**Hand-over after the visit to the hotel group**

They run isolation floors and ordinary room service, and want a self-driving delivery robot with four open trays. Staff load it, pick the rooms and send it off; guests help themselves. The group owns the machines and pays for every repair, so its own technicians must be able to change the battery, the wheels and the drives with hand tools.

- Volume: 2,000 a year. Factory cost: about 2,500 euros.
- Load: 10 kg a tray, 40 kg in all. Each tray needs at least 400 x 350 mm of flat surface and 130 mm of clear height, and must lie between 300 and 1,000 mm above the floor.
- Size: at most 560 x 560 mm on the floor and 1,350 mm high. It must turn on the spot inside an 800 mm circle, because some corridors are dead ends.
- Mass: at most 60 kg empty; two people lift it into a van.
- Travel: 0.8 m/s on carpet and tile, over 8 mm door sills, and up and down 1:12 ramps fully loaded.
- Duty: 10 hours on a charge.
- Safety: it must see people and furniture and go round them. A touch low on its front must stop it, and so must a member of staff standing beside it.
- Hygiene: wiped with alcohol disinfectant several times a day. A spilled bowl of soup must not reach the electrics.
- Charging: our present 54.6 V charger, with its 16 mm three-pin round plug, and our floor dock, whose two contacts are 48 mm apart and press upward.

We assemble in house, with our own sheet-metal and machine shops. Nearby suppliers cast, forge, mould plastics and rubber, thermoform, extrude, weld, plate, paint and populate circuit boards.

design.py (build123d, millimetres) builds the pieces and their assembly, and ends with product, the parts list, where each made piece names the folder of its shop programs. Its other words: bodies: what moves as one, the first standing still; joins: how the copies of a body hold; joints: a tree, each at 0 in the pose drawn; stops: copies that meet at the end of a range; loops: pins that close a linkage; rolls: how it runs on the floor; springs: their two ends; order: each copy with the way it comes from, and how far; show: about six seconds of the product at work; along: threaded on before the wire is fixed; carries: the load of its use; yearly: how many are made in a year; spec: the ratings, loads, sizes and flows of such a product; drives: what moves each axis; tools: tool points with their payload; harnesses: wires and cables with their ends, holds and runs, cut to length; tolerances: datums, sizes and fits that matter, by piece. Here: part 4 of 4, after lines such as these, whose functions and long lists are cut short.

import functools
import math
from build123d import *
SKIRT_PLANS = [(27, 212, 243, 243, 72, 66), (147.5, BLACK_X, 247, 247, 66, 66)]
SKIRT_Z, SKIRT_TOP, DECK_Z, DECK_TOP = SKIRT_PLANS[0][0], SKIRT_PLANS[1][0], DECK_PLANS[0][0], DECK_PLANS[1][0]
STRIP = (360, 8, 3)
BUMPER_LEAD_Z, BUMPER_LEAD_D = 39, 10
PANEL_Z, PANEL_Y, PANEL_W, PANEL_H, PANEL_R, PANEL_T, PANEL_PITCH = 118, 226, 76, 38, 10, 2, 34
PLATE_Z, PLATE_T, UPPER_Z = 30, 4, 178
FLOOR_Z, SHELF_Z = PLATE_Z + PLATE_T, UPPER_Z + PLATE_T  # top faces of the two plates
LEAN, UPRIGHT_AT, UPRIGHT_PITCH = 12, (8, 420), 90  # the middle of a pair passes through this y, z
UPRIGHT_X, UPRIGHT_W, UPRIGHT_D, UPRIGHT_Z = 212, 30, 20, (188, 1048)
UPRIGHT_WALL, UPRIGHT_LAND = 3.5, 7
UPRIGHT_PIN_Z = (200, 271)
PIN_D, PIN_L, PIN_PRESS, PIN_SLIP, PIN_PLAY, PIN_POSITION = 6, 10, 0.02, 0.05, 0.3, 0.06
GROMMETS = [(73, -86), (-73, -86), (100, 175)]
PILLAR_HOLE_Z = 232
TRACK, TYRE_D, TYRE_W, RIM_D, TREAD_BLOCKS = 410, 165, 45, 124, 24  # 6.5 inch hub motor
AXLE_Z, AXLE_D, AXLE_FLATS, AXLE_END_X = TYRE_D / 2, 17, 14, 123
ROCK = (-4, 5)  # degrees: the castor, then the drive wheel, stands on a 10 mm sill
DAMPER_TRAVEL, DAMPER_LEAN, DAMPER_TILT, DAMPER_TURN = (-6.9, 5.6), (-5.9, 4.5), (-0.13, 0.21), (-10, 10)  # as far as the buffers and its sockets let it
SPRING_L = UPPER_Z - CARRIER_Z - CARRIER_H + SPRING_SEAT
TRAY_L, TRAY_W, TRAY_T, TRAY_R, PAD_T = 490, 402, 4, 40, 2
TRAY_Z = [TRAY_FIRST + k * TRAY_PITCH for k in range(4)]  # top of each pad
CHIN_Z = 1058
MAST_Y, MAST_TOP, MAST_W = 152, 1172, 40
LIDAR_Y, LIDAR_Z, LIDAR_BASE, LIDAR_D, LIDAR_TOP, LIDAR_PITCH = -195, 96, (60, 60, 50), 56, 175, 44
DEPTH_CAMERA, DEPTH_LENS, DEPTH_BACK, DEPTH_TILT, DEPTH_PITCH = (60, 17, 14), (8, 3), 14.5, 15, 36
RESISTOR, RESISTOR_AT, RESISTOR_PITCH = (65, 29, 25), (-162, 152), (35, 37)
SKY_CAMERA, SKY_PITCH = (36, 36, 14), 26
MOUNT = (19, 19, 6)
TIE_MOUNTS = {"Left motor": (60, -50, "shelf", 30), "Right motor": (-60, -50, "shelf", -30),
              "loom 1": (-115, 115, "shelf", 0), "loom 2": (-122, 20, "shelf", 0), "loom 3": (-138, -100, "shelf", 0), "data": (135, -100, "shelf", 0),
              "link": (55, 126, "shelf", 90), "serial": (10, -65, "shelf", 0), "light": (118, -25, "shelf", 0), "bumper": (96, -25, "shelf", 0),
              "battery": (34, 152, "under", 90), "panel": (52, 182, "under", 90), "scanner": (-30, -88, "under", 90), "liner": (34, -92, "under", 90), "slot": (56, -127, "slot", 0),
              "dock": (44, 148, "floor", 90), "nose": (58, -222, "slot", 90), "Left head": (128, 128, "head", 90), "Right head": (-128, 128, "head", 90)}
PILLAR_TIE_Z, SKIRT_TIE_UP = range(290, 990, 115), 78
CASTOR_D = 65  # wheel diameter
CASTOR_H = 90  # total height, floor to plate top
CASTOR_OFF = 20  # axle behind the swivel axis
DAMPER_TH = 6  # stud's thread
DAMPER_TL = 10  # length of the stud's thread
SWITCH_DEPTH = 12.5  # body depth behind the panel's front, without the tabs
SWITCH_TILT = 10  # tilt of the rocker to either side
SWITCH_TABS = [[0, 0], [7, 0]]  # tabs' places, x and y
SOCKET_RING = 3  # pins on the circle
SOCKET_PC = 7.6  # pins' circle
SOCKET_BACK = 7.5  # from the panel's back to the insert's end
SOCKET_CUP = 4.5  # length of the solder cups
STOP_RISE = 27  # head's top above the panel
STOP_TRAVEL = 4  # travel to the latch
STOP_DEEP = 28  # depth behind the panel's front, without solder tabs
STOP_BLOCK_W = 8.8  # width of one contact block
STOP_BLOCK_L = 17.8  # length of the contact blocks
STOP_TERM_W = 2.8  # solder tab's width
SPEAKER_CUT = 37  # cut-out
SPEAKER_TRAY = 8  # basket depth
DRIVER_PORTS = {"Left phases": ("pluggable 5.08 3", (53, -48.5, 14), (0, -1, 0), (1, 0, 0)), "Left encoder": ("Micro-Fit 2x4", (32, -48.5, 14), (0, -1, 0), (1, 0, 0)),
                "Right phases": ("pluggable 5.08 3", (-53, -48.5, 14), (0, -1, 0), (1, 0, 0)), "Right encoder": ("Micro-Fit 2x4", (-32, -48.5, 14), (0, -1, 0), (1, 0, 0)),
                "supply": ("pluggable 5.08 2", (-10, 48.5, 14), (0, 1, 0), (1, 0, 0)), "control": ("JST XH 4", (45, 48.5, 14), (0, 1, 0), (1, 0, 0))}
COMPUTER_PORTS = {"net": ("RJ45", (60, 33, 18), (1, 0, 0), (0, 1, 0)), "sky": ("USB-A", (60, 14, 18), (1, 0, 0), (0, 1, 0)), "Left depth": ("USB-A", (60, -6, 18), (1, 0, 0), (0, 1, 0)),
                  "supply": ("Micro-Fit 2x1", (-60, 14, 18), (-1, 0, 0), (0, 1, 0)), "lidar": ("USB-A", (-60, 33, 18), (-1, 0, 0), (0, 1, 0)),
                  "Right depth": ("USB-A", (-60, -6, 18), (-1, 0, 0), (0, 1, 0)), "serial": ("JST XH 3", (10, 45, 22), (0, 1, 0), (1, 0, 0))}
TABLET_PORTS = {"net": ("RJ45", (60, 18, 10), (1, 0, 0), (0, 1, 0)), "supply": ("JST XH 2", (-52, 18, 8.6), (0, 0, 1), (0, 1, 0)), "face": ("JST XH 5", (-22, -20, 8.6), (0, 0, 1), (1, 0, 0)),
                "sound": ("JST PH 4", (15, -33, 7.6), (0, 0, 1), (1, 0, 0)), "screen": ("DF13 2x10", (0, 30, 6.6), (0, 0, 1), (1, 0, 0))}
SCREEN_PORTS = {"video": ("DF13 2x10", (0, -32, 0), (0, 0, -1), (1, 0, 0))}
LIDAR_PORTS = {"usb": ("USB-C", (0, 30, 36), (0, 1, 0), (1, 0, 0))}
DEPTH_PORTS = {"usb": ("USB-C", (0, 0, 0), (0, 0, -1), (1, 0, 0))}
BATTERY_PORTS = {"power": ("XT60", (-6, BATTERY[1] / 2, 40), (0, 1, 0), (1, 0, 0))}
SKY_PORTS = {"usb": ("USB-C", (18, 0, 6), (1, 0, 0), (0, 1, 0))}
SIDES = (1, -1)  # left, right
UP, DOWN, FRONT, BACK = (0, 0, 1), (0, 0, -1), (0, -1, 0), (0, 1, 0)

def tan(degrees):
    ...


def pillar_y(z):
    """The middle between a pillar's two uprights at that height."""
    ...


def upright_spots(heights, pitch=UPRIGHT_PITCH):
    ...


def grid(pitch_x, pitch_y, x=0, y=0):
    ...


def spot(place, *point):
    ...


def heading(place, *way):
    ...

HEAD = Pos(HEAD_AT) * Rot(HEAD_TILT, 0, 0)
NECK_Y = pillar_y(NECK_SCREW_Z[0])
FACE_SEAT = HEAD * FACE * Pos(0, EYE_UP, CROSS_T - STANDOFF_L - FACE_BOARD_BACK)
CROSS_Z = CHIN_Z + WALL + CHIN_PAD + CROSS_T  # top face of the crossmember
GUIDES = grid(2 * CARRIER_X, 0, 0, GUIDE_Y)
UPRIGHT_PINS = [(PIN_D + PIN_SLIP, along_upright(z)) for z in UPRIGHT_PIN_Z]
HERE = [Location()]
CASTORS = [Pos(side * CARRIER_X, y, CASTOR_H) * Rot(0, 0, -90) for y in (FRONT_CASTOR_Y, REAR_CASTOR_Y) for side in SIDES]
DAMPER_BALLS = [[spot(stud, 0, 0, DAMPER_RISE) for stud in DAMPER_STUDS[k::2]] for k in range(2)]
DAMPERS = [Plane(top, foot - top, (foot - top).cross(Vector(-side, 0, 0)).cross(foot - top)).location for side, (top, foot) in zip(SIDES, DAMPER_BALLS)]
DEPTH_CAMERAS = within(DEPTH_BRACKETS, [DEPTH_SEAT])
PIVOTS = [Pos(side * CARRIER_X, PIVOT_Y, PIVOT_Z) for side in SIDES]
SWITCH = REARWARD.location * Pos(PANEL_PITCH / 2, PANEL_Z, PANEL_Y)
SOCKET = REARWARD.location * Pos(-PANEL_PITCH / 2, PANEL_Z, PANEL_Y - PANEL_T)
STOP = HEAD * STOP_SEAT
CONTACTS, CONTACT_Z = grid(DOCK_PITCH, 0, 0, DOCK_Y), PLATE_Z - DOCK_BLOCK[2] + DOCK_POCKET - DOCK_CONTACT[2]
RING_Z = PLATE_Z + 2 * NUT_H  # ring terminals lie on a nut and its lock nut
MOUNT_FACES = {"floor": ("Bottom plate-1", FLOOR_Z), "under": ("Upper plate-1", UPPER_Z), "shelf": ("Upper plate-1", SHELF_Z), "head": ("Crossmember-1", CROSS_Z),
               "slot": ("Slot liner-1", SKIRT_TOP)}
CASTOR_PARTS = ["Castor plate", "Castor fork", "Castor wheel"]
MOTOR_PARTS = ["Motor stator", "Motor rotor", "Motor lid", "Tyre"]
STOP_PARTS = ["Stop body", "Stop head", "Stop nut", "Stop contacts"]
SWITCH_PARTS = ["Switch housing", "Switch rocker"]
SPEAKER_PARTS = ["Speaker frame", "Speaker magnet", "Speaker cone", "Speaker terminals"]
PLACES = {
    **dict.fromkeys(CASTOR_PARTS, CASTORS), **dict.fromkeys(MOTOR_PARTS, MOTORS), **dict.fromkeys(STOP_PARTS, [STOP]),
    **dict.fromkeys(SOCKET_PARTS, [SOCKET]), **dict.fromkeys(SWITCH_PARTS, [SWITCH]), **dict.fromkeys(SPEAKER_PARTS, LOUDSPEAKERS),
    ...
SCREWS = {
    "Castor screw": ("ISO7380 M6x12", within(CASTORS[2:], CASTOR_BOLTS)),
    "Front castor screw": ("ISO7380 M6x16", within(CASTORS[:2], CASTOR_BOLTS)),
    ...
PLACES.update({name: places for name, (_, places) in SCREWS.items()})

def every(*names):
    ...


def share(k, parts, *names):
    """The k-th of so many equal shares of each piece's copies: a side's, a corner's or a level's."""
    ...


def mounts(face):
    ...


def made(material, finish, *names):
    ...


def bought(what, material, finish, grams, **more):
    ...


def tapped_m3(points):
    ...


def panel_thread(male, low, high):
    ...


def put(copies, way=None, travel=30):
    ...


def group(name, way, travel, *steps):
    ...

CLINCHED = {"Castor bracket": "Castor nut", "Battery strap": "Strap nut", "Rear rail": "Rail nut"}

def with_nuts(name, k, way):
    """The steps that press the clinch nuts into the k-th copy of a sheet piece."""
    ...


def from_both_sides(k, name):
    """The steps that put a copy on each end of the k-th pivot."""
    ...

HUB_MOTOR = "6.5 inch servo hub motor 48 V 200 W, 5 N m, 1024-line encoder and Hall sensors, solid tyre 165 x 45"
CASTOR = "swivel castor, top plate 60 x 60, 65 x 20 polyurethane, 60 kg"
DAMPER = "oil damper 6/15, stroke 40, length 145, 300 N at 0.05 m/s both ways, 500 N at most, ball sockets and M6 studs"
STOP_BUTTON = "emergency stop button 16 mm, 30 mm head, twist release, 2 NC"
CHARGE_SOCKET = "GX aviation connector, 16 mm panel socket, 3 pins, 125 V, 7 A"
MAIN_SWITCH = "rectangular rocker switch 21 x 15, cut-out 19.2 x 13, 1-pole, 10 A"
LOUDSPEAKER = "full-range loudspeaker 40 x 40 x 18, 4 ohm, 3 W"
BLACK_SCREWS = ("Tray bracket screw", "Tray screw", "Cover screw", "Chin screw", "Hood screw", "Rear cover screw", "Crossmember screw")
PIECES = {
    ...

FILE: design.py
    **made("silicone", "#d2505a plastic", "Tray pad"),
    **made("brass C260", "gold", "Dock contact"),
    **made("FR4", "green", "Power board", "Control board", "Face board"),
    "Motor stator": bought(HUB_MOTOR, "steel", "copper", 1450),
    "Motor rotor": bought(HUB_MOTOR, "aluminium", "aluminium", 880),
    "Motor lid": bought(HUB_MOTOR, "aluminium", "aluminium", 110),
    "Motor bearing": bought(HUB_MOTOR, "steel", "steel", 39),
    "Motor encoder": bought(HUB_MOTOR, "FR4", "green plastic", 12),
    "Tyre": bought(HUB_MOTOR, "rubber", "black rubber", 450),
    "Castor plate": bought(CASTOR, "zinc steel", "zinc steel", 86),
    "Castor fork": bought(CASTOR, "zinc steel", "blackened steel", 120),
    "Castor wheel": bought(CASTOR, "rubber", "#3a3230 plastic", 65),
    "Damper tube": bought(DAMPER, "steel", "black paint", 45),
    "Damper rod": bought(DAMPER, "steel", "chrome", 22),
    "Damper stud": bought(DAMPER, "zinc steel", "zinc steel", 6, threads=[{"male": True, "d": DAMPER_TH, "pitch": 1, "from": [0, 0, 0], "to": [0, 0, -DAMPER_TL]}]),
    "Pivot bush": bought("wrapped flanged bush 12 x 14 x 12, flange 20, steel with PTFE lining, ISO 3547", "steel", "tin", 4.6),
    "Pivot washer": bought("large washer 6.4 x 18 x 1.6, ISO 7093", "steel", "zinc steel", 2.8),
    "Chin washer": bought("large washer 4.3 x 12 x 1, ISO 7093", "steel", "blackened steel", 0.8),
    "Battery": bought("lithium-ion battery pack 13S5P 48 V 17.5 Ah with protection board and thermistor, 25 A, XT60 socket", "PVC", "blue plastic", 3600),
    "Motor driver": bought("two-channel hub servo driver 24-60 V, 2 x 15 A, CAN, brake input", "aluminium", "black paint", 430),
    "Brake resistor": bought("aluminium-housed braking resistor 33 ohm, 100 W on a heat sink, with thermal fuse and leads", "aluminium", "gold", 115),
    "Navigation computer": bought("fanless box computer 12 V 15 W, Ethernet, 4 USB, serial", "aluminium", "aluminium", 520),
    "Head computer": bought("Android single-board computer 12 V 8 W, 2 GB, 16 GB, 2.4 GHz radio, amplifier 2 x 3 W", "FR4", "green plastic", 85),
    "Touchscreen": bought("7 inch capacitive touchscreen 1024 x 600, 5 V 2.5 W", "glass", "#7d7a92 plastic", 190),
    "Lidar": bought("2D lidar 10 m, 270 degrees, USB 5 V 2.5 W", "PC", "#34285a plastic", 190, threads=tapped_m3(grid(LIDAR_PITCH, LIDAR_PITCH))),
    "Depth camera": bought("infrared stereo depth camera 0.1-1.5 m, 130 degrees, USB 5 V 2 W", "aluminium", "dark grey paint", 28, threads=tapped_m3(grid(DEPTH_PITCH, 0))),
    "Ceiling camera": bought("infrared camera 120 degrees with lamps, USB 5 V 2 W", "ABS", "black plastic", 35, threads=tapped_m3(grid(0, SKY_PITCH))),
    "Light strip": bought("self-adhesive side-emitting LED strip, blue, 12 V 2 W, 360 long, fed in the middle", "PET", "white plastic", 8),
    "Bumper": bought("rubber safety edge with soft foam core, 23 high, 30 over its foot, 56 deep in front, 3 mm switching travel and 35 mm of give after it, formed to the skirt by its supplier, two leads, 8k2 end resistor", "rubber EPDM", "black rubber", 330),
    "Stop body": bought(STOP_BUTTON, "pa6", "yellow plastic", 5, threads=panel_thread(True, -9.5, -0.5)),
    "Stop head": bought(STOP_BUTTON, "pa6", "red plastic", 6),
    "Stop nut": bought(STOP_BUTTON, "pa6", "grey plastic", 1.5, threads=panel_thread(False, -5.9, -2)),
    "Stop contacts": bought(STOP_BUTTON, "pa6", "grey plastic", 5),
    "Charging socket": bought(CHARGE_SOCKET, "zinc alloy, nickel plated", "nickel", 12, threads=panel_thread(True, 0, 11.5)),
    "Socket nut": bought(CHARGE_SOCKET, "brass, nickel plated", "nickel", 1.4, threads=panel_thread(False, 2, 4)),
    "Switch housing": bought(MAIN_SWITCH, "pa66", "black plastic", 3),
    "Switch rocker": bought(MAIN_SWITCH, "pa66", "black plastic", 1),
    "Speaker frame": bought(LOUDSPEAKER, "zinc steel", "zinc steel", 27),
    "Speaker magnet": bought(LOUDSPEAKER, "hard ferrite", "black ferrite", 16),
    "Speaker cone": bought(LOUDSPEAKER, "paper", "black paper", 0.8, flexible=True),
    "Speaker terminals": bought(LOUDSPEAKER, "tinned brass on fibre board", "tin", 0.38),
    **dict.fromkeys(["Plate grommet", "Pillar grommet"], bought("nylon snap bushing for a 40 mm hole, bore 34, 4 mm panel", "pa66", "black plastic", 3)),
    "Speaker washer": bought("nylon spacer washer 6 x 3.2 x 1.2", "pa66", "white plastic", 0.03),
    **dict.fromkeys(["Tie mount", "Skirt tie mount"], bought("self-adhesive cable tie mount 19 x 19", "pa66", "white plastic", 1)),
    "Spacer": bought("aluminium spacer 10 x 5.3 x 10", "aluminium", "aluminium", 1.5),
    "Meal box": bought("meal box 650 ml with lid", "PP", "#e6d8c4 plastic", 28, prop=True),
    "Contact stud": {"bought": "STUD M4x18"},
    "Contact nut": {"bought": "ISO4032 M4"},
    **dict.fromkeys(["Clinch nut", "Castor nut"], {"bought": "CLINCH M6"}),
    **dict.fromkeys(["Strap nut", "Rail nut", "Chin nut"], {"bought": "CLINCH M4"}),
    "Crossmember washer": {"bought": "ISO7089 M4"},
    **dict.fromkeys(["Dowel", "Yoke dowel", "Upright dowel"], {"bought": "ISO2338 6x10"}),
    **dict.fromkeys(["Base standoff", "Head standoff", "Face standoff"], {"bought": "STANDOFF M3x12"}),
    **{name: {"bought": standard, "finish": "blackened steel" if name in BLACK_SCREWS else "zinc steel"} for name, (standard, _) in SCREWS.items()},
}

HANDS = list(enumerate(zip(SIDES, ("Left", "Right"))))
BODIES = {"chassis": ["Bottom plate-1"], "stop head": ["Stop head-1"], "rocker": ["Switch rocker-1"]}
JOINTS, LOOPS, STOPS, SPRINGS, DRIVES, WHEELS = [], [], [], [], [], []
for k, (side, hand) in HANDS:
    carrier, wheel, suspension, damper, rod = (f"{hand.lower()} {word}" for word in ("carrier", "wheel", "suspension", "damper", "damper rod"))
    top, foot = DAMPER_BALLS[k]
    BODIES[carrier] = share(k, 2, "Wheel carrier", "Axle clamp", "Clamp screw", "Pivot bush", "Motor stator", "Motor bearing", "Motor encoder", "Front castor screw")
    BODIES[carrier] += [f"Castor plate-{k + 1}", f"Damper stud-{k + 3}"]
    BODIES[damper], BODIES[rod] = share(k, 2, "Damper tube"), share(k, 2, "Damper rod")
    BODIES[wheel] = share(k, 2, "Motor rotor", "Motor lid", "Tyre")
    JOINTS += [{"name": suspension, "type": "hinge", "on": "chassis", "moves": carrier, "at": PIVOTS[k].position, "axis": [1, 0, 0], "range": ROCK},
               {"name": wheel, "type": "hinge", "on": carrier, "moves": wheel, "at": [side * TRACK / 2, 0, AXLE_Z], "axis": [1, 0, 0]},
               {"name": damper, "type": "ball", "on": "chassis", "moves": damper, "at": top, "axis": heading(DAMPERS[k], 1, 0, 0),
                "range": {"tilt": sorted(side * end for end in DAMPER_TILT), "lean": DAMPER_LEAN, "turn": DAMPER_TURN}},
               {"name": rod, "type": "slide", "on": damper, "moves": rod, "at": foot, "axis": heading(DAMPERS[k], 1, 0, 0), "range": DAMPER_TRAVEL}]
    LOOPS.append({"between": [rod, carrier], "type": "ball", "at": foot, "axis": [1, 0, 0]})
    STOPS += [{"joint": suspension, "at": end, "between": [f"Wheel carrier-{k + 1}", buffer]} for end, buffer in zip(ROCK, share(k, 2, "Buffer", "Upper buffer"))]
    SPRINGS.append({"copy": f"Spring-{k + 1}", "from": [carrier, [*GUIDES[k], UPPER_Z - SPRING_L]], "to": ["chassis", [*GUIDES[k], UPPER_Z]]})
    DRIVES.append({"joint": wheel, "by": share(k, 2, "Motor stator", "Motor rotor"), "rated": 5, "peak": 15, "speed": 556, "brake": False})  # 0.8 m/s
    WHEELS.append([wheel, f"Tyre-{k + 1}"])
for k, (castor, base) in enumerate(zip(CASTORS, ("left carrier", "right carrier", "chassis", "chassis")), 1):
    BODIES[f"fork {k}"], BODIES[f"castor {k}"] = [f"Castor fork-{k}"], [f"Castor wheel-{k}"]
    JOINTS += [{"name": f"swivel {k}", "type": "hinge", "on": base, "moves": f"fork {k}", "at": castor.position, "axis": UP},
               {"name": f"castor {k}", "type": "hinge", "on": f"fork {k}", "moves": f"castor {k}", "at": spot(castor, -CASTOR_OFF, 0, CASTOR_D / 2 - CASTOR_H), "axis": [1, 0, 0]}]
    WHEELS.append([f"castor {k}", f"Castor wheel-{k}"])
JOINTS += [{"name": "stop button", "type": "slide", "on": "chassis", "moves": "stop head", "at": spot(STOP, 0, 0, STOP_RISE), "axis": heading(STOP, *DOWN), "range": [0, STOP_TRAVEL],
            "holds_by": ["Stop head-1", "Stop body-1"]},
           {"name": "main switch", "type": "hinge", "on": "chassis", "moves": "rocker", "at": spot(SWITCH, 0, 0, 1), "axis": heading(SWITCH, *BACK), "range": [-2 * SWITCH_TILT, 0],
            "holds_by": ["Switch rocker-1", "Switch housing-1"]}]

JOINS = [
    *([copy, "Upper plate-1", "press"] for copy in every("Clinch nut", "Dowel", "Base standoff")),
    *([copy, "Crossmember-1", "press"] for copy in every("Head standoff", "Face standoff", "Chin nut")),
    *([copy, sheet, "press"] for name, nuts in CLINCHED.items() for k, sheet in enumerate(every(name)) for copy in share(k, len(every(name)), nuts)),
    *([copy, f"Wheel carrier-{k + 1}", "press"] for k in (0, 1) for copy in share(k, 2, "Pivot bush")),
    *([copy, "Bottom plate-1", "press"] for copy in every("Yoke dowel")),
    *([copy, f"{hand} pillar foot-1", "press"] for k, (side, hand) in HANDS for copy in share(k, 2, "Upright dowel")),
    *([buffer, guide, "press"] for buffer, guide in zip(every("Buffer", "Upper buffer"), 2 * every("Guide post"))),
    *([stud, contact, "press"] for stud, contact in zip(every("Contact stud"), every("Dock contact"))),
    *([pad, seat, "glue"] for pad, seat in zip(every("Battery pad"), 2 * every("Battery cradle") + every("Battery strap"))),
    *([pad, tray, "rests"] for pad, tray in zip(every("Tray pad"), every("Tray"))),
    *([copy, plate, "glue"] for face, (plate, _) in MOUNT_FACES.items() for copy in mounts(face)),
    *([copy, "Upper plate-1", "snap"] for copy in every("Plate grommet")),
    *([copy, foot, "snap"] for copy, foot in zip(every("Pillar grommet"), every("Left pillar foot", "Right pillar foot"))),
    *([copy, "Front deck-1", "glue"] for copy in every("Sensor window")),
    *([copy, "Head hood-1", "glue"] for copy in every("Face window", "Eye diffuser", "Camera window")),
    ["Screen seal-1", "Touchscreen-1", "glue"], ["Deck seal-1", "Rear deck-1", "glue"],
    ["Light strip-1", "Slot liner-1", "glue"], ["Bumper-1", "Front skirt-1", "glue"], ["Skirt tie mount-1", "Front skirt-1", "glue"], ["Switch housing-1", "Rear cover-1", "snap"],
    ["Flap-1", "Rear cover-1", "press"],  # it pulls right out, where a hinged flap would hang
    ["Meal box-1", "Tray pad-4", "rests"], ["Meal box-2", "Meal box-1", "rests"],
]

HEAD_UP, FACE_OUT = heading(HEAD, *UP), heading(FACE_SEAT, *UP)
ORDER = [
    put("Bottom plate"), *(step for k in range(2) for step in group(f"castor bracket {k + 1}", UP, 30, *with_nuts("Castor bracket", k, UP))), put("Castor bracket screw", DOWN),
    *(put(share(k, 4, *CASTOR_PARTS), DOWN, 85) for k in (2, 3)), put("Castor screw", DOWN, 85), put("Yoke dowel", UP),
    *group("dock", DOWN, 30, put("Dock block"),
           *(step for k in (0, 1) for step in group(f"contact {k + 1}", DOWN, 30, put(share(k, 2, "Dock contact")), put(share(k, 2, "Contact stud"), DOWN))),
           *(put(share(k, 3, "Contact nut"), UP) for k in range(2))),
    put("Dock screw", UP), put(mounts("floor"), UP), put(share(2, 3, "Contact nut"), UP),
    *group("lower rail", UP, 30, *with_nuts("Rear rail", 0, FRONT)), put(share(0, 2, "Rail screw"), UP),
    put(every("Guide post", "Frame post"), UP, 70), put("Lower post screw", DOWN), put("Buffer", UP, 150),
    *(step for k, (side, hand) in HANDS for step in group(
        f"{hand} drive", UP, 190, put(share(k, 2, "Wheel carrier")), *from_both_sides(k, "Pivot bush"), put(share(k, 2, "Pivot yoke"), BACK, 180),
        put(share(k, 2, "Pivot pin"), (-side, 0, 0), 80), *from_both_sides(k, "Pivot washer"), *from_both_sides(k, "Pivot screw"),
        put(every("Damper stud")[k::2] + share(k, 2, "Damper tube", "Damper rod"), (-side, 0, 0)),
        put(share(k, 2, *MOTOR_PARTS, "Motor bearing", "Motor encoder"), DOWN, 60), put(share(k, 2, "Axle clamp"), DOWN, 90), put(share(k, 2, "Clamp screw"), DOWN, 110),
        put(share(k, 4, *CASTOR_PARTS), DOWN, 85), put(share(k, 2, "Front castor screw"), DOWN, 110))),
    put(share(0, 2, "Yoke screw"), DOWN), put("Upper buffer", UP, 70), put("Spring", UP, 80),
    put("Battery cradle", UP, 150), put(share(0, 2, "Battery pad"), UP, 150), put("Battery", UP, 150),
    *(step for k in (1, 2) for step in group(f"strap {k}", UP, 150, *with_nuts("Battery strap", k - 1, UP), put([f"Battery pad-{k + 2}"], DOWN, 90))), put("Strap screw", DOWN),
    *group("lidar", UP, 150, put("Lidar seat"), put("Lidar", UP), put("Lidar screw", DOWN, 70)), put("Seat screw", UP, 150),
    *group("upper plate", UP, 60, put("Upper plate"), put(every("Clinch nut", "Base standoff") + mounts("under"), DOWN), put(every("Dowel", "Plate grommet") + mounts("shelf"), UP),
           *group("upper rail", DOWN, 30, *with_nuts("Rear rail", 1, FRONT)), put(share(1, 2, "Rail screw"), DOWN), put("Deck post", UP), put("Deck post screw", DOWN),
           *group("liner", DOWN, 30, put("Slot liner"), put("Light strip", UP, 40), put(mounts("slot"), DOWN)), put("Liner screw", UP)),
    put(every("Upper post screw") + share(1, 2, "Yoke screw"), UP),
    put(every("Motor driver", "Brake resistor", "Navigation computer", "Power board", "Control board"), UP), put(every("Unit screw", "Board screw"), UP, 50),
    *(step for k, (side, hand) in HANDS for step in group(
        f"{hand} camera", UP, 50, put(share(k, 2, "Camera bracket")), put(share(k, 2, "Depth camera"), heading(DEPTH_CAMERAS[k], *UP)),
        put(share(k, 2, "Depth camera screw"), heading(DEPTH_CAMERAS[k], *DOWN), 35))),
    put("Camera bracket screw", UP, 50),
    *(step for k, (side, hand) in HANDS for step in group(
        f"{hand} pillar", UP, 50, put(f"{hand} pillar foot"), put(share(k, 2, "Upright dowel"), (side, 0, 0)),
        put(share(k, 2, "Upright", "Pillar grommet"), (side, 0, 0)), put(share(k, 2, "Upright screw"), (-side, 0, 0), 60))),
    put("Foot screw", UP),
    *group("skirt", FRONT, 160, put("Front skirt"), put("Skirt tie mount", BACK), put("Bumper", FRONT, 110)), put("Skirt screw", DOWN, 40),
    *group("rear cover", BACK, 100, put("Rear cover"), put(every(*SWITCH_PARTS), BACK, 50), put("Charging socket", FRONT, 80), put("Socket nut", BACK)),
    put(every("Rear cover screw", "Flap"), BACK, 40),
    *(step for k, (side, hand) in HANDS for step in (
        put(share(k, 2, "Head bracket"), (-side, 0, 0)), put(share(k, 2, "Head bracket screw"), (-side, 0, 0), 45), put(f"{hand} inner cover", (-side, 0, 0), 60))),
    # Covers before trays, and trays from the bottom up before the head: so a straight driver reaches every screw
    *group("front deck", FRONT, 230, put("Front deck"), *(put([copy], heading(place, 0, 0, side)) for side, copy, place in zip(SIDES, every("Sensor window"), PLACES["Sensor window"]))),
    *group("rear deck", BACK, 280, put("Rear deck"), put("Deck seal", FRONT)),
    *({"put": share(k, 2, "Deck screw"), "path": [[0, 0, 12], [side * 50, 0, 0]]} for k, (side, hand) in HANDS),
    *(step for k, (side, hand) in HANDS for step in (
        put(f"{hand} side cover", (side, 0, 0), 40), put(share(k, 2, "Upper side screw", "Lower side screw"), (side, 0, 0), 50), put(share(k, 2, "Cover screw"), (-side, 0, 0), 40))),
    *(put(share(k, 2, name), (-side, 0, 0), 50) for k, (side, hand) in HANDS for name in ("Spacer", "Tray bracket", "Tray bracket screw")),
    *(step for k in range(4) for step in (
        {"put": share(k, 4, "Tray"), "path": [[0, 0, 25], [0, -TRAY_L, 0]]}, put(share(k, 4, "Tray screw"), UP), {"put": share(k, 4, "Tray pad"), "path": [[0, 0, 25], [0, -TRAY_L, 0]]})),
    *group("head", UP, 70, put("Crossmember"), put("Head standoff", DOWN), put(every("Chin nut") + mounts("head"), UP, 70), put("Face standoff", -FACE_OUT, 20),
           put("Speaker washer", UP, 70), *(put(share(k, 2, *SPEAKER_PARTS), UP, 70) for k in (0, 1)), put("Speaker screw", UP, 70),
           *group("mast", UP, 70, put("Camera mast"), put("Ceiling camera", UP), put("Ceiling camera screw", DOWN)), put("Mast screw", UP, 140),
           put("Head computer", UP, 140), put("Head computer screw", UP, 140), put("Face board", FACE_OUT), put("Face board screw", FACE_OUT),
           *group("chin", -HEAD_UP, 140, put("Head chin"), put(every(*STOP_PARTS[:2]), heading(STOP, *UP), 50), put("Stop nut", heading(STOP, *DOWN)), put("Stop contacts", heading(STOP, *DOWN))),
           put("Chin washer", DOWN), put("Chin screw", DOWN)),
    put("Crossmember washer", UP, 100), put("Crossmember screw", UP, 100),
    *group("hood", HEAD_UP, 90, put("Head hood"), put("Face window", FACE_OUT), put("Eye diffuser", FACE_OUT), put("Camera window", UP),
           *group("screen", -HEAD_UP, 80, put("Touchscreen"), put("Screen seal", HEAD_UP)),
           put("Screen bracket", -HEAD_UP, 70), put("Screen screw", -HEAD_UP, 70)),
    put("Hood screw", -HEAD_UP, 150),
    put(["Meal box-1"], FRONT, 250), put(["Meal box-2"], FRONT, 250),
]

# ---- Wiring
# Rails: 48 V, 15 A from the battery (F1), which unplugs behind the rear cover; 48 V drive rail, 10 A, behind a MOSFET switch with precharge;
#   12 V, 5 A from the converter behind the main switch (F3), fused at 4 A for the navigation computer, 2 A for the head and 1 A for the control board;
#   5 V from the two computers; 54.6 V, up to 3 A charging (F2).
# Hub motors, their encoders and Hall sensors: the driver's two channels, by "Left motor" and "Right motor". They brake electrically, into the battery or,
#   above 57.7 V, by the power board's chopper into the brake resistor, which has a 2.5 A fuse of its own (F7).
# Main switch, by "Rear panel": it feeds the converter and, through a diode, the precharge; without 12 V the drive switch opens.
# Stop button, by "12 V loom": one contact pulls the driver's brake input by hardware ("Control link", "Driver control"); the other cuts the drive rail 2.5 s later.
# Bumper and slot light: the control board, by their own leads. The charger's plug grounds SENSE, which blocks driving; the dock's voltage shows on DOCKED.
# Lidar and depth cameras: the navigation computer, by USB; the ceiling camera too, in "Data loom". Screen, face and speakers: the head computer.

X_WAY = (1, 0, 0)
PILLAR_WAY = (0, tan(LEAN), 1)
OVER, UNDER = SHELF_Z + 20, UPPER_Z - 20  # where cables run above and below the upper plate


def port(name, ports, key, k=0):
    plug, at, out, row = ports[key]
    return terminal(name, plug, at, out, row, k)


def terminal(name, by, at, out, row, k=0, **more):
    """An end on a piece, from that piece's own coordinates."""
    place = PLACES.get(name, HERE)[k]
    return {"on": f"{name}-{k + 1}", "by": by, "at": spot(place, *at), "out": heading(place, *out), "row": heading(place, *row), **more}


def header(name, reference, **more):
    return {"board": f"{name} board-1", "ref": reference, **more}


def tie(bundle, mount, k=0):
    place = PLACES[mount][k]
    return {"tie": every(mount)[k], "at": spot(place, 0, 0, MOUNT[2] + bundle / 2 + 0.3), "along": heading(place, *BACK)}


def ties(bundle, *names):
    return {name: tie(bundle, "Tie mount", k) for k, name in enumerate(TIE_MOUNTS) if name in names}


def pillar_ties(side):
    beside = (UPRIGHT_PITCH - UPRIGHT_W) / 2 - 5
    return {f"pillar {n}": {"tie": f"Upright-{3 - side}", "at": (side * (UPRIGHT_X + UPRIGHT_D / 2), pillar_y(z) + beside, z), "along": PILLAR_WAY} for n, z in enumerate(PILLAR_TIE_Z)}


def up_pillar(side, first, between, last):
    """Through the foot's grommet, up the rear upright and through the cowl into the head."""
    hole = pillar_y(PILLAR_HOLE_Z)
    run = [first, (side * 175, hole - 5, PILLAR_HOLE_Z - 20), (side * UPRIGHT_X, hole, PILLAR_HOLE_Z), (side * 226, hole + 20, PILLAR_HOLE_Z + 25), "pillar 0"]
    for n in range(1, len(PILLAR_TIE_Z)):
        run += [between, f"pillar {n}"]
    return run + [last, (side * 214, NECK_Y, CHIN_Z - 26), (side * 196, NECK_Y, CHIN_Z), (side * 170, NECK_Y, CROSS_Z + 18)]


def straight(a, b, size, *wires):
    """Pin to like pin: net, colour, amps."""
    return [[net, f"{a}.{pin}", f"{b}.{pin}", f"{size} {colour}", amps] for pin, (net, colour, amps) in enumerate(wires, 1)]


def usb(a, b):
    return {"kind": "USB cable", "d": 3.5, "from": a, "to": b, "amps": 0.5}


def harness(name, after, ends, holds, runs, wires=(), cables=()):
    return {"name": name, "after": after, "ends": ends, "holds": holds, "runs": runs, "wires": list(wires), "cables": list(cables)}


def covered(cover, *via):
    return {"via": list(via), "cover": cover}


def through(k, x=0, y=0):
    """A point in one of the upper plate's grommets."""
    return GROMMETS[k][0] + x, GROMMETS[k][1] + y, UPPER_Z + PLATE_T / 2


BASE_WIRED, PILLARS_UP, HEAD_WIRED, HEAD_ON = "Camera bracket screw-1", "Foot screw-1", "Face board screw-1", {"after": "Crossmember screw-1"}
PHASES = [("U", "yellow"), ("V", "green"), ("W", "blue")]
FEEDBACK = [("+5V", "red"), ("GND", "black"), ("A", "white"), ("B", "grey"), ("HALL_U", "yellow"), ("HALL_V", "green"), ("HALL_W", "blue"), ("HEAT", "brown")]
PANEL_PLUG = {"by": "Micro-Fit 2x3", "at": (10, 182, UPPER_Z - 10)}
BUMPER_PLUG = {"by": "Micro-Fit 2x1", "at": (5, -234, SKIRT_TOP - 10)}
BUMPER_WIRES = [("BUMPER", "brown", 0.01), ("GND", "white", 0.01)]
PANEL_WIRES = [("+SOCKET", "red", 3), ("GND", "black", 3), ("SENSE", "white", 0.01), ("+KEY", "orange", 1), ("+ON", "yellow", 1)]
STOP_TABS = grid(STOP_BLOCK_W, STOP_BLOCK_L - 1.6 * STOP_TERM_W)
SOCKET_CUPS = {str(pin + 1): spot(SOCKET * Rot(0, 0, 150 + 120 * pin), SOCKET_PC / 2, 0, -SOCKET_BACK - SOCKET_CUP) for pin in range(SOCKET_RING)}

HARNESSES = [
    harness("Battery lead", BASE_WIRED,
            {"pack": port("Battery", BATTERY_PORTS, "power"), "board": header("Power", "J1")}, ties(7, "battery"),
            [["pack", 130, (-4, 158, 125), "battery", 208, through(2, 0, -7), (92, 165, 235), (55, 160, 242), "board"]],
            straight("pack", "board", "AWG14 silicone", ("GND", "black", 11), ("+BAT", "red", 11))),
    harness("Driver supply", BASE_WIRED, {"board": header("Power", "J2", keyed="the other gender"), "driver": port("Motor driver", DRIVER_PORTS, "supply")}, {},
            [["board", 95, (0, 138, 240), (-10, 124, 212), "driver"]], straight("board", "driver", "AWG14 silicone", ("GND", "black", 10), ("+DRIVE", "red", 10))),
    harness("Brake resistor lead", BASE_WIRED, {"resistor": terminal("Brake resistor", "lead", (RESISTOR[0] / 2, 0, RESISTOR[2] / 2), X_WAY, BACK, pitch=4), "board": header("Power", "J8")}, {},
            [covered("twisted", "resistor", 110, (-100, 146, 222), (-78, 144, 226), "board")], straight("resistor", "board", "AWG22 silicone", ("+BRAKE", "white", 1.7), ("DUMP", "white", 1.7))),
    harness("Dock lead", mounts("floor")[0],
            {"board": header("Power", "J4", after=BASE_WIRED), **{pole: terminal("Contact stud", "ring M4", (0, 0, RING_Z - CONTACT_Z), FRONT, UP, k) for k, pole in enumerate(("plus", "minus"))}},
            ties(4, "dock"),
            [["plus", 34, "dock"], ["minus", 80, (0, 150, 44), "dock"], covered("sleeve", "dock", 320, (68, 165, 100), through(2, 7, 5), (90, 205, 235), (40, 211, 236), "board")],
            [["+DOCK", "board.1", "plus.1", "AWG20 red", 3], ["GND", "board.3", "minus.1", "AWG20 black", 3]]),
    harness("Rear panel", BASE_WIRED, {"board": header("Power", "J3"), "plug": {**PANEL_PLUG, "out": X_WAY, "mates": "Rear cover lead.plug"}}, ties(5, "panel"),
            [covered("braid", "board", 155, (60, 192, 232), (88, 186, 222), through(2, -5, 6), "panel", 38, "plug")], straight("board", "plug", "AWG20", *PANEL_WIRES)),
    harness("Rear cover lead", "Socket nut-1",  # soldered on the bench, and plugged in as the cover goes on
            {"plug": {**PANEL_PLUG, "out": (-1, 0, 0), "mates": "Rear panel.plug", "after": "@rear cover"},
             "socket": terminal("Charging socket", "solder", (0, 0, -SOCKET_BACK - SOCKET_CUP), DOWN, X_WAY, pins=SOCKET_CUPS),
             **{pole: terminal("Switch housing", "spade 4.8", (*tab, -SWITCH_DEPTH - 1), DOWN, BACK) for pole, tab in zip(("key", "on"), SWITCH_TABS)}},
            {"fork": {"at": (-45, 172, PANEL_Z), "along": X_WAY}},
            [covered("braid", "plug", 130, (-45, 180, UNDER + 6), (-70, 176, PANEL_Z + 22), "fork"), ["fork", 85, "socket"], ["fork", 48, "key"], ["fork", 42, "on"]],
            [[net, f"plug.{pin}", end, f"AWG20 {colour}", amps]
             for pin, ((net, colour, amps), end) in enumerate(zip(PANEL_WIRES, ("socket.1", "socket.2", "socket.3", "key.1", "on.1")), 1)]),
    *(harness(f"{hand} motor", BASE_WIRED,
              {"motor": terminal("Motor stator", "lead", (0, 0, AXLE_END_X - TRACK / 2), DOWN, X_WAY, k),
               "phases": port("Motor driver", DRIVER_PORTS, f"{hand} phases"), "encoder": port("Motor driver", DRIVER_PORTS, f"{hand} encoder")}, ties(8, f"{hand} motor"),
              [covered("sleeve", "motor", 260, (side * 78, -25, AXLE_Z + 5), (side * 76, -103, 130), through(k, 0, 1), f"{hand} motor"),
               [f"{hand} motor", 43, "phases"], [f"{hand} motor", 55, "encoder"]],
              straight("motor", "phases", "AWG18 silicone", *((net, colour, 5) for net, colour in PHASES))
              + [[net, f"motor.{pin + 3}", f"encoder.{pin}", f"AWG28 flex {colour}", 0.05] for pin, (net, colour) in enumerate(FEEDBACK, 1)])
      for k, (side, hand) in HANDS),
    *(harness(f"{hand} depth camera", BASE_WIRED,
              {"camera": port("Depth camera", DEPTH_PORTS, "usb", k), "computer": port("Navigation computer", COMPUTER_PORTS, f"{hand} depth")}, {},
              [["camera", 65, "computer"]], cables=[usb("camera", "computer")])
      for k, (side, hand) in HANDS),
    harness("Lidar", BASE_WIRED, {"lidar": port("Lidar", LIDAR_PORTS, "usb"), "computer": port("Navigation computer", COMPUTER_PORTS, "lidar")}, ties(3.5, "scanner"),
            [["lidar", 100, (2, -105, 138), "scanner", 150, through(1, -7, -9), (-114, -112, OVER + 4), "computer"]], cables=[usb("lidar", "computer")]),

    harness("Control link", BASE_WIRED, {"power": header("Power", "J7"), "control": header("Control", "J1")}, ties(4, "link"),
            [covered("sleeve", "power", 115, (-22, 138, 216), (15, 133, OVER), "link", 85, (100, 116, 218), "control")],
            straight("power", "control", "AWG24", ("+CTL", "red", 0.3), ("GND", "black", 0.3), ("STOP", "yellow", 0.01), ("RUN", "blue", 0.01), ("PLUGGED", "white", 0.01), ("LEVEL", "green", 0.01),
                     ("DOCKED", "brown", 0.01), ("LIVE", "grey", 0.01))),
    harness("Driver control", BASE_WIRED, {"control": header("Control", "J2"), "driver": port("Motor driver", DRIVER_PORTS, "control")}, {},
            [covered("twisted", "control", 90, (78, 102, 222), (52, 114, OVER + 4), "driver")],
            straight("control", "driver", "AWG24", ("CANH", "yellow", 0.05), ("CANL", "green", 0.05), ("GND", "black", 0.05), ("BRAKE", "white", 0.01))),
    harness("Serial link", BASE_WIRED, {"control": header("Control", "J3"), "computer": port("Navigation computer", COMPUTER_PORTS, "serial")}, ties(3, "serial"),
            [covered("twisted", "control", 170, (75, 25, 226), (20, -20, 218), "serial", 58, "computer")],
            straight("control", "computer", "AWG24", ("TX>RX", "white", 0.01), ("RX>TX", "green", 0.01), ("GND", "black", 0.01))),
    harness("Slot light", BASE_WIRED, {"strip": terminal("Light strip", "lead", (9, STRIP[1] / 2, 1), BACK, X_WAY, pitch=3), "control": header("Control", "J5")}, ties(2.5, "liner", "light"),
            [covered("bonded", "strip", 65, (10, -108, UNDER + 2), "liner", 135, through(0, 11, 2), "light", 80, (122, 20, 216), "control")],
            straight("strip", "control", "AWG24", ("+CTL", "red", 0.2), ("LIGHT", "black", 0.2))),
    harness("Bumper link", BASE_WIRED, {"plug": {**BUMPER_PLUG, "out": X_WAY, "mates": "Bumper lead.plug"}, "control": header("Control", "J4")}, ties(2.5, "nose", "slot", "bumper"),
            [covered("bonded", "plug", 50, "nose", 110, "slot", 160, through(0, 4, -11), (86, -78, 208), "bumper", 85, (104, 20, 218), "control")],
            straight("plug", "control", "AWG24", *BUMPER_WIRES)),
    harness("Bumper lead", "Bumper-1",  # it comes on the bumper, and is plugged in with the skirt held 100 off
            {"edge": terminal("Bumper", "lead", (0, -SKIRT_PLANS[0][2] - 1, BUMPER_LEAD_Z), BACK, X_WAY, pitch=1.5),
             "plug": {**BUMPER_PLUG, "out": (-1, 0, 0), "mates": "Bumper link.plug", "after": "@skirt"}},
            {"skirt": tie(2.5, "Skirt tie mount")},
            [covered("bonded", "edge", 100, (18, -230, 80), "skirt", 130, (-62, -232, 120), "plug")], straight("edge", "plug", "AWG24", *BUMPER_WIRES)),
    harness("12 V loom", PILLARS_UP,
            {"pc": header("Power", "J5"), "head": header("Power", "J6"), "computer": port("Navigation computer", COMPUTER_PORTS, "supply"),
             "tablet": port("Head computer", TABLET_PORTS, "supply") | HEAD_ON,
             **{f"stop{n}": terminal("Stop contacts", "spade 2.8", (*tab, -STOP_DEEP - 0.5), DOWN, X_WAY) | HEAD_ON for n, tab in enumerate(STOP_TABS)}},
            {**ties(5.5, "loom 1", "loom 2"), **ties(3.5, "loom 3"), **pillar_ties(-1), "Right head": ties(5, "Right head")["Right head"] | HEAD_ON,
             "fork": {"at": (-45, MAST_Y + 10, CROSS_Z + 30), "along": X_WAY}},
            [["pc", 115, (-100, 185, 228), "loom 1"], ["head", 85, (-98, 158, 218), "loom 1"], covered("braid", "loom 1", 97, "loom 2"),
             covered("braid", "loom 2", 123, "loom 3", 100, "computer"), covered("braid", "loom 2", *up_pillar(-1, 210, 119, 180), "Right head"),
             ["Right head", 95, (-65, 112, CROSS_Z + 34), "tablet"], ["Right head", 100, "fork"], *(["fork", length, f"stop{n}"] for n, length in enumerate((60, 55, 65, 55)))],
            straight("pc", "computer", "AWG20", ("+PC", "red", 2), ("GND", "black", 2)) + straight("head", "tablet", "AWG22", ("+HEAD", "red", 1.1), ("GND", "black", 1.1))
            + [[net, f"head.{pin}", f"stop{tab}.1", f"AWG22 {colour}", 0.04] for net, pin, tab, colour in
               (("+CTL", 3, 0, "orange"), ("LOOP", 4, 2, "orange"), ("GND", 5, 1, "yellow"), ("STOP", 6, 3, "yellow"))]),
    harness("Data loom", PILLARS_UP,
            {"net": port("Navigation computer", COMPUTER_PORTS, "net"), "sky": port("Navigation computer", COMPUTER_PORTS, "sky"),
             "tablet": port("Head computer", TABLET_PORTS, "net") | HEAD_ON, "camera": port("Ceiling camera", SKY_PORTS, "usb") | HEAD_ON},
            {**ties(7, "data"), **pillar_ties(1), "Left head": ties(7, "Left head")["Left head"] | HEAD_ON},
            [["net", 75, "data"], ["sky", 85, "data"], ["data", *up_pillar(1, 205, 119, 184), "Left head"], ["Left head", 54, "tablet"], ["Left head", 158, (85, 155, CROSS_Z + 55), "camera"]],
            cables=[{"kind": "Cat6 slim patch cable", "d": 3.8, "from": "net", "to": "tablet", "amps": 0.1}, usb("sky", "camera")]),
    harness("Face lead", HEAD_WIRED, {"face": header("Face", "J1"), "tablet": port("Head computer", TABLET_PORTS, "face")}, {},
            [["face", 75, (-15, 60, CROSS_Z + 40), "tablet"]],
            straight("face", "tablet", "AWG24", ("+5V", "red", 0.4), ("GND", "black", 0.4), ("DATA", "white", 0.01), ("CLOCK", "yellow", 0.01), ("LATCH", "green", 0.01))),
    harness("Speaker lead", HEAD_WIRED,
            {"tablet": port("Head computer", TABLET_PORTS, "sound"),
             **{hand: terminal("Speaker terminals", "solder", (0, 1 - SPEAKER_CUT / 2, -SPEAKER_TRAY - 1.5), FRONT, X_WAY, k, pitch=6) for k, (side, hand) in HANDS}}, {},
            [covered("twisted", "tablet", 100 - 15 * side, (15 + side * 25, 54, CROSS_Z + 28), hand) for k, (side, hand) in HANDS],
            [[f"{hand.upper()}{pole}", f"tablet.{2 * k + pin}", f"{hand}.{pin}", f"AWG26 {colour}", 0.8] for k, (side, hand) in HANDS for pin, pole, colour in ((1, "+", "red"), (2, "-", "black"))]),
    harness("Screen cable", HEAD_ON["after"], {"tablet": port("Head computer", TABLET_PORTS, "screen"), "screen": port("Touchscreen", SCREEN_PORTS, "video")}, {},
            [["tablet", 150, (30, 122, CROSS_Z + 48), (42, 92, CROSS_Z + 52), "screen"]],
            cables=[{"kind": "LVDS and touch cable", "d": 3.5, "from": "tablet", "to": "screen", "amps": 0.5}]),
]

# Each upright goes on two dowels, so their holes are placed closely in both pieces
TOLERANCES = {
    "Upright": {"features": [{"at": [UPRIGHT_LAND / 2, 0, z], "d": d, "position": PIN_POSITION} for d, z in UPRIGHT_PINS]},
    **{f"{hand} pillar foot": {"features": [{"at": [side * (UPRIGHT_X - PLATE_T / 2), round(y, 2), z], "d": PIN_D - PIN_PRESS, "position": PIN_POSITION}
                                            for y, z in upright_spots(UPRIGHT_PIN_Z)]} for _, (side, hand) in HANDS},
}


product = {
    "name": "Four-tray delivery robot",
    "yearly": 2000,
    "pieces": PIECES,
    "bodies": BODIES,
    "joins": JOINS,
    "joints": JOINTS,
    "loops": LOOPS,
    "stops": STOPS,
    "springs": SPRINGS,
    "drives": DRIVES,
    "rolls": {"along": FRONT, "wheels": WHEELS},
    "tools": [{"on": f"Tray-{k}", "at": [0, 0, z], "payload_kg": 10} for k, z in enumerate(TRAY_Z, 1)],
    "carries": [{"on": [tray], "newtons": 98} for tray in every("Tray")],
    "harnesses": HARNESSES,
    "tolerances": TOLERANCES,
    "order": ORDER,
    "show": [{"light": True, "seconds": 0.5},
             {"move": {"roll": 900}, "seconds": 2.5},
             {"light": True, "seconds": 0.5},
             {"move": {"roll": 850, **{f"swivel {k}": 180 for k in range(1, 5)}}, "seconds": 1},
             {"move": {"roll": 0}, "seconds": 2}],
    "spec": {"size": [506, 552, 1205], "grams": 51000, "volts": 48, "watts": 50, "run_hours": 10},
}
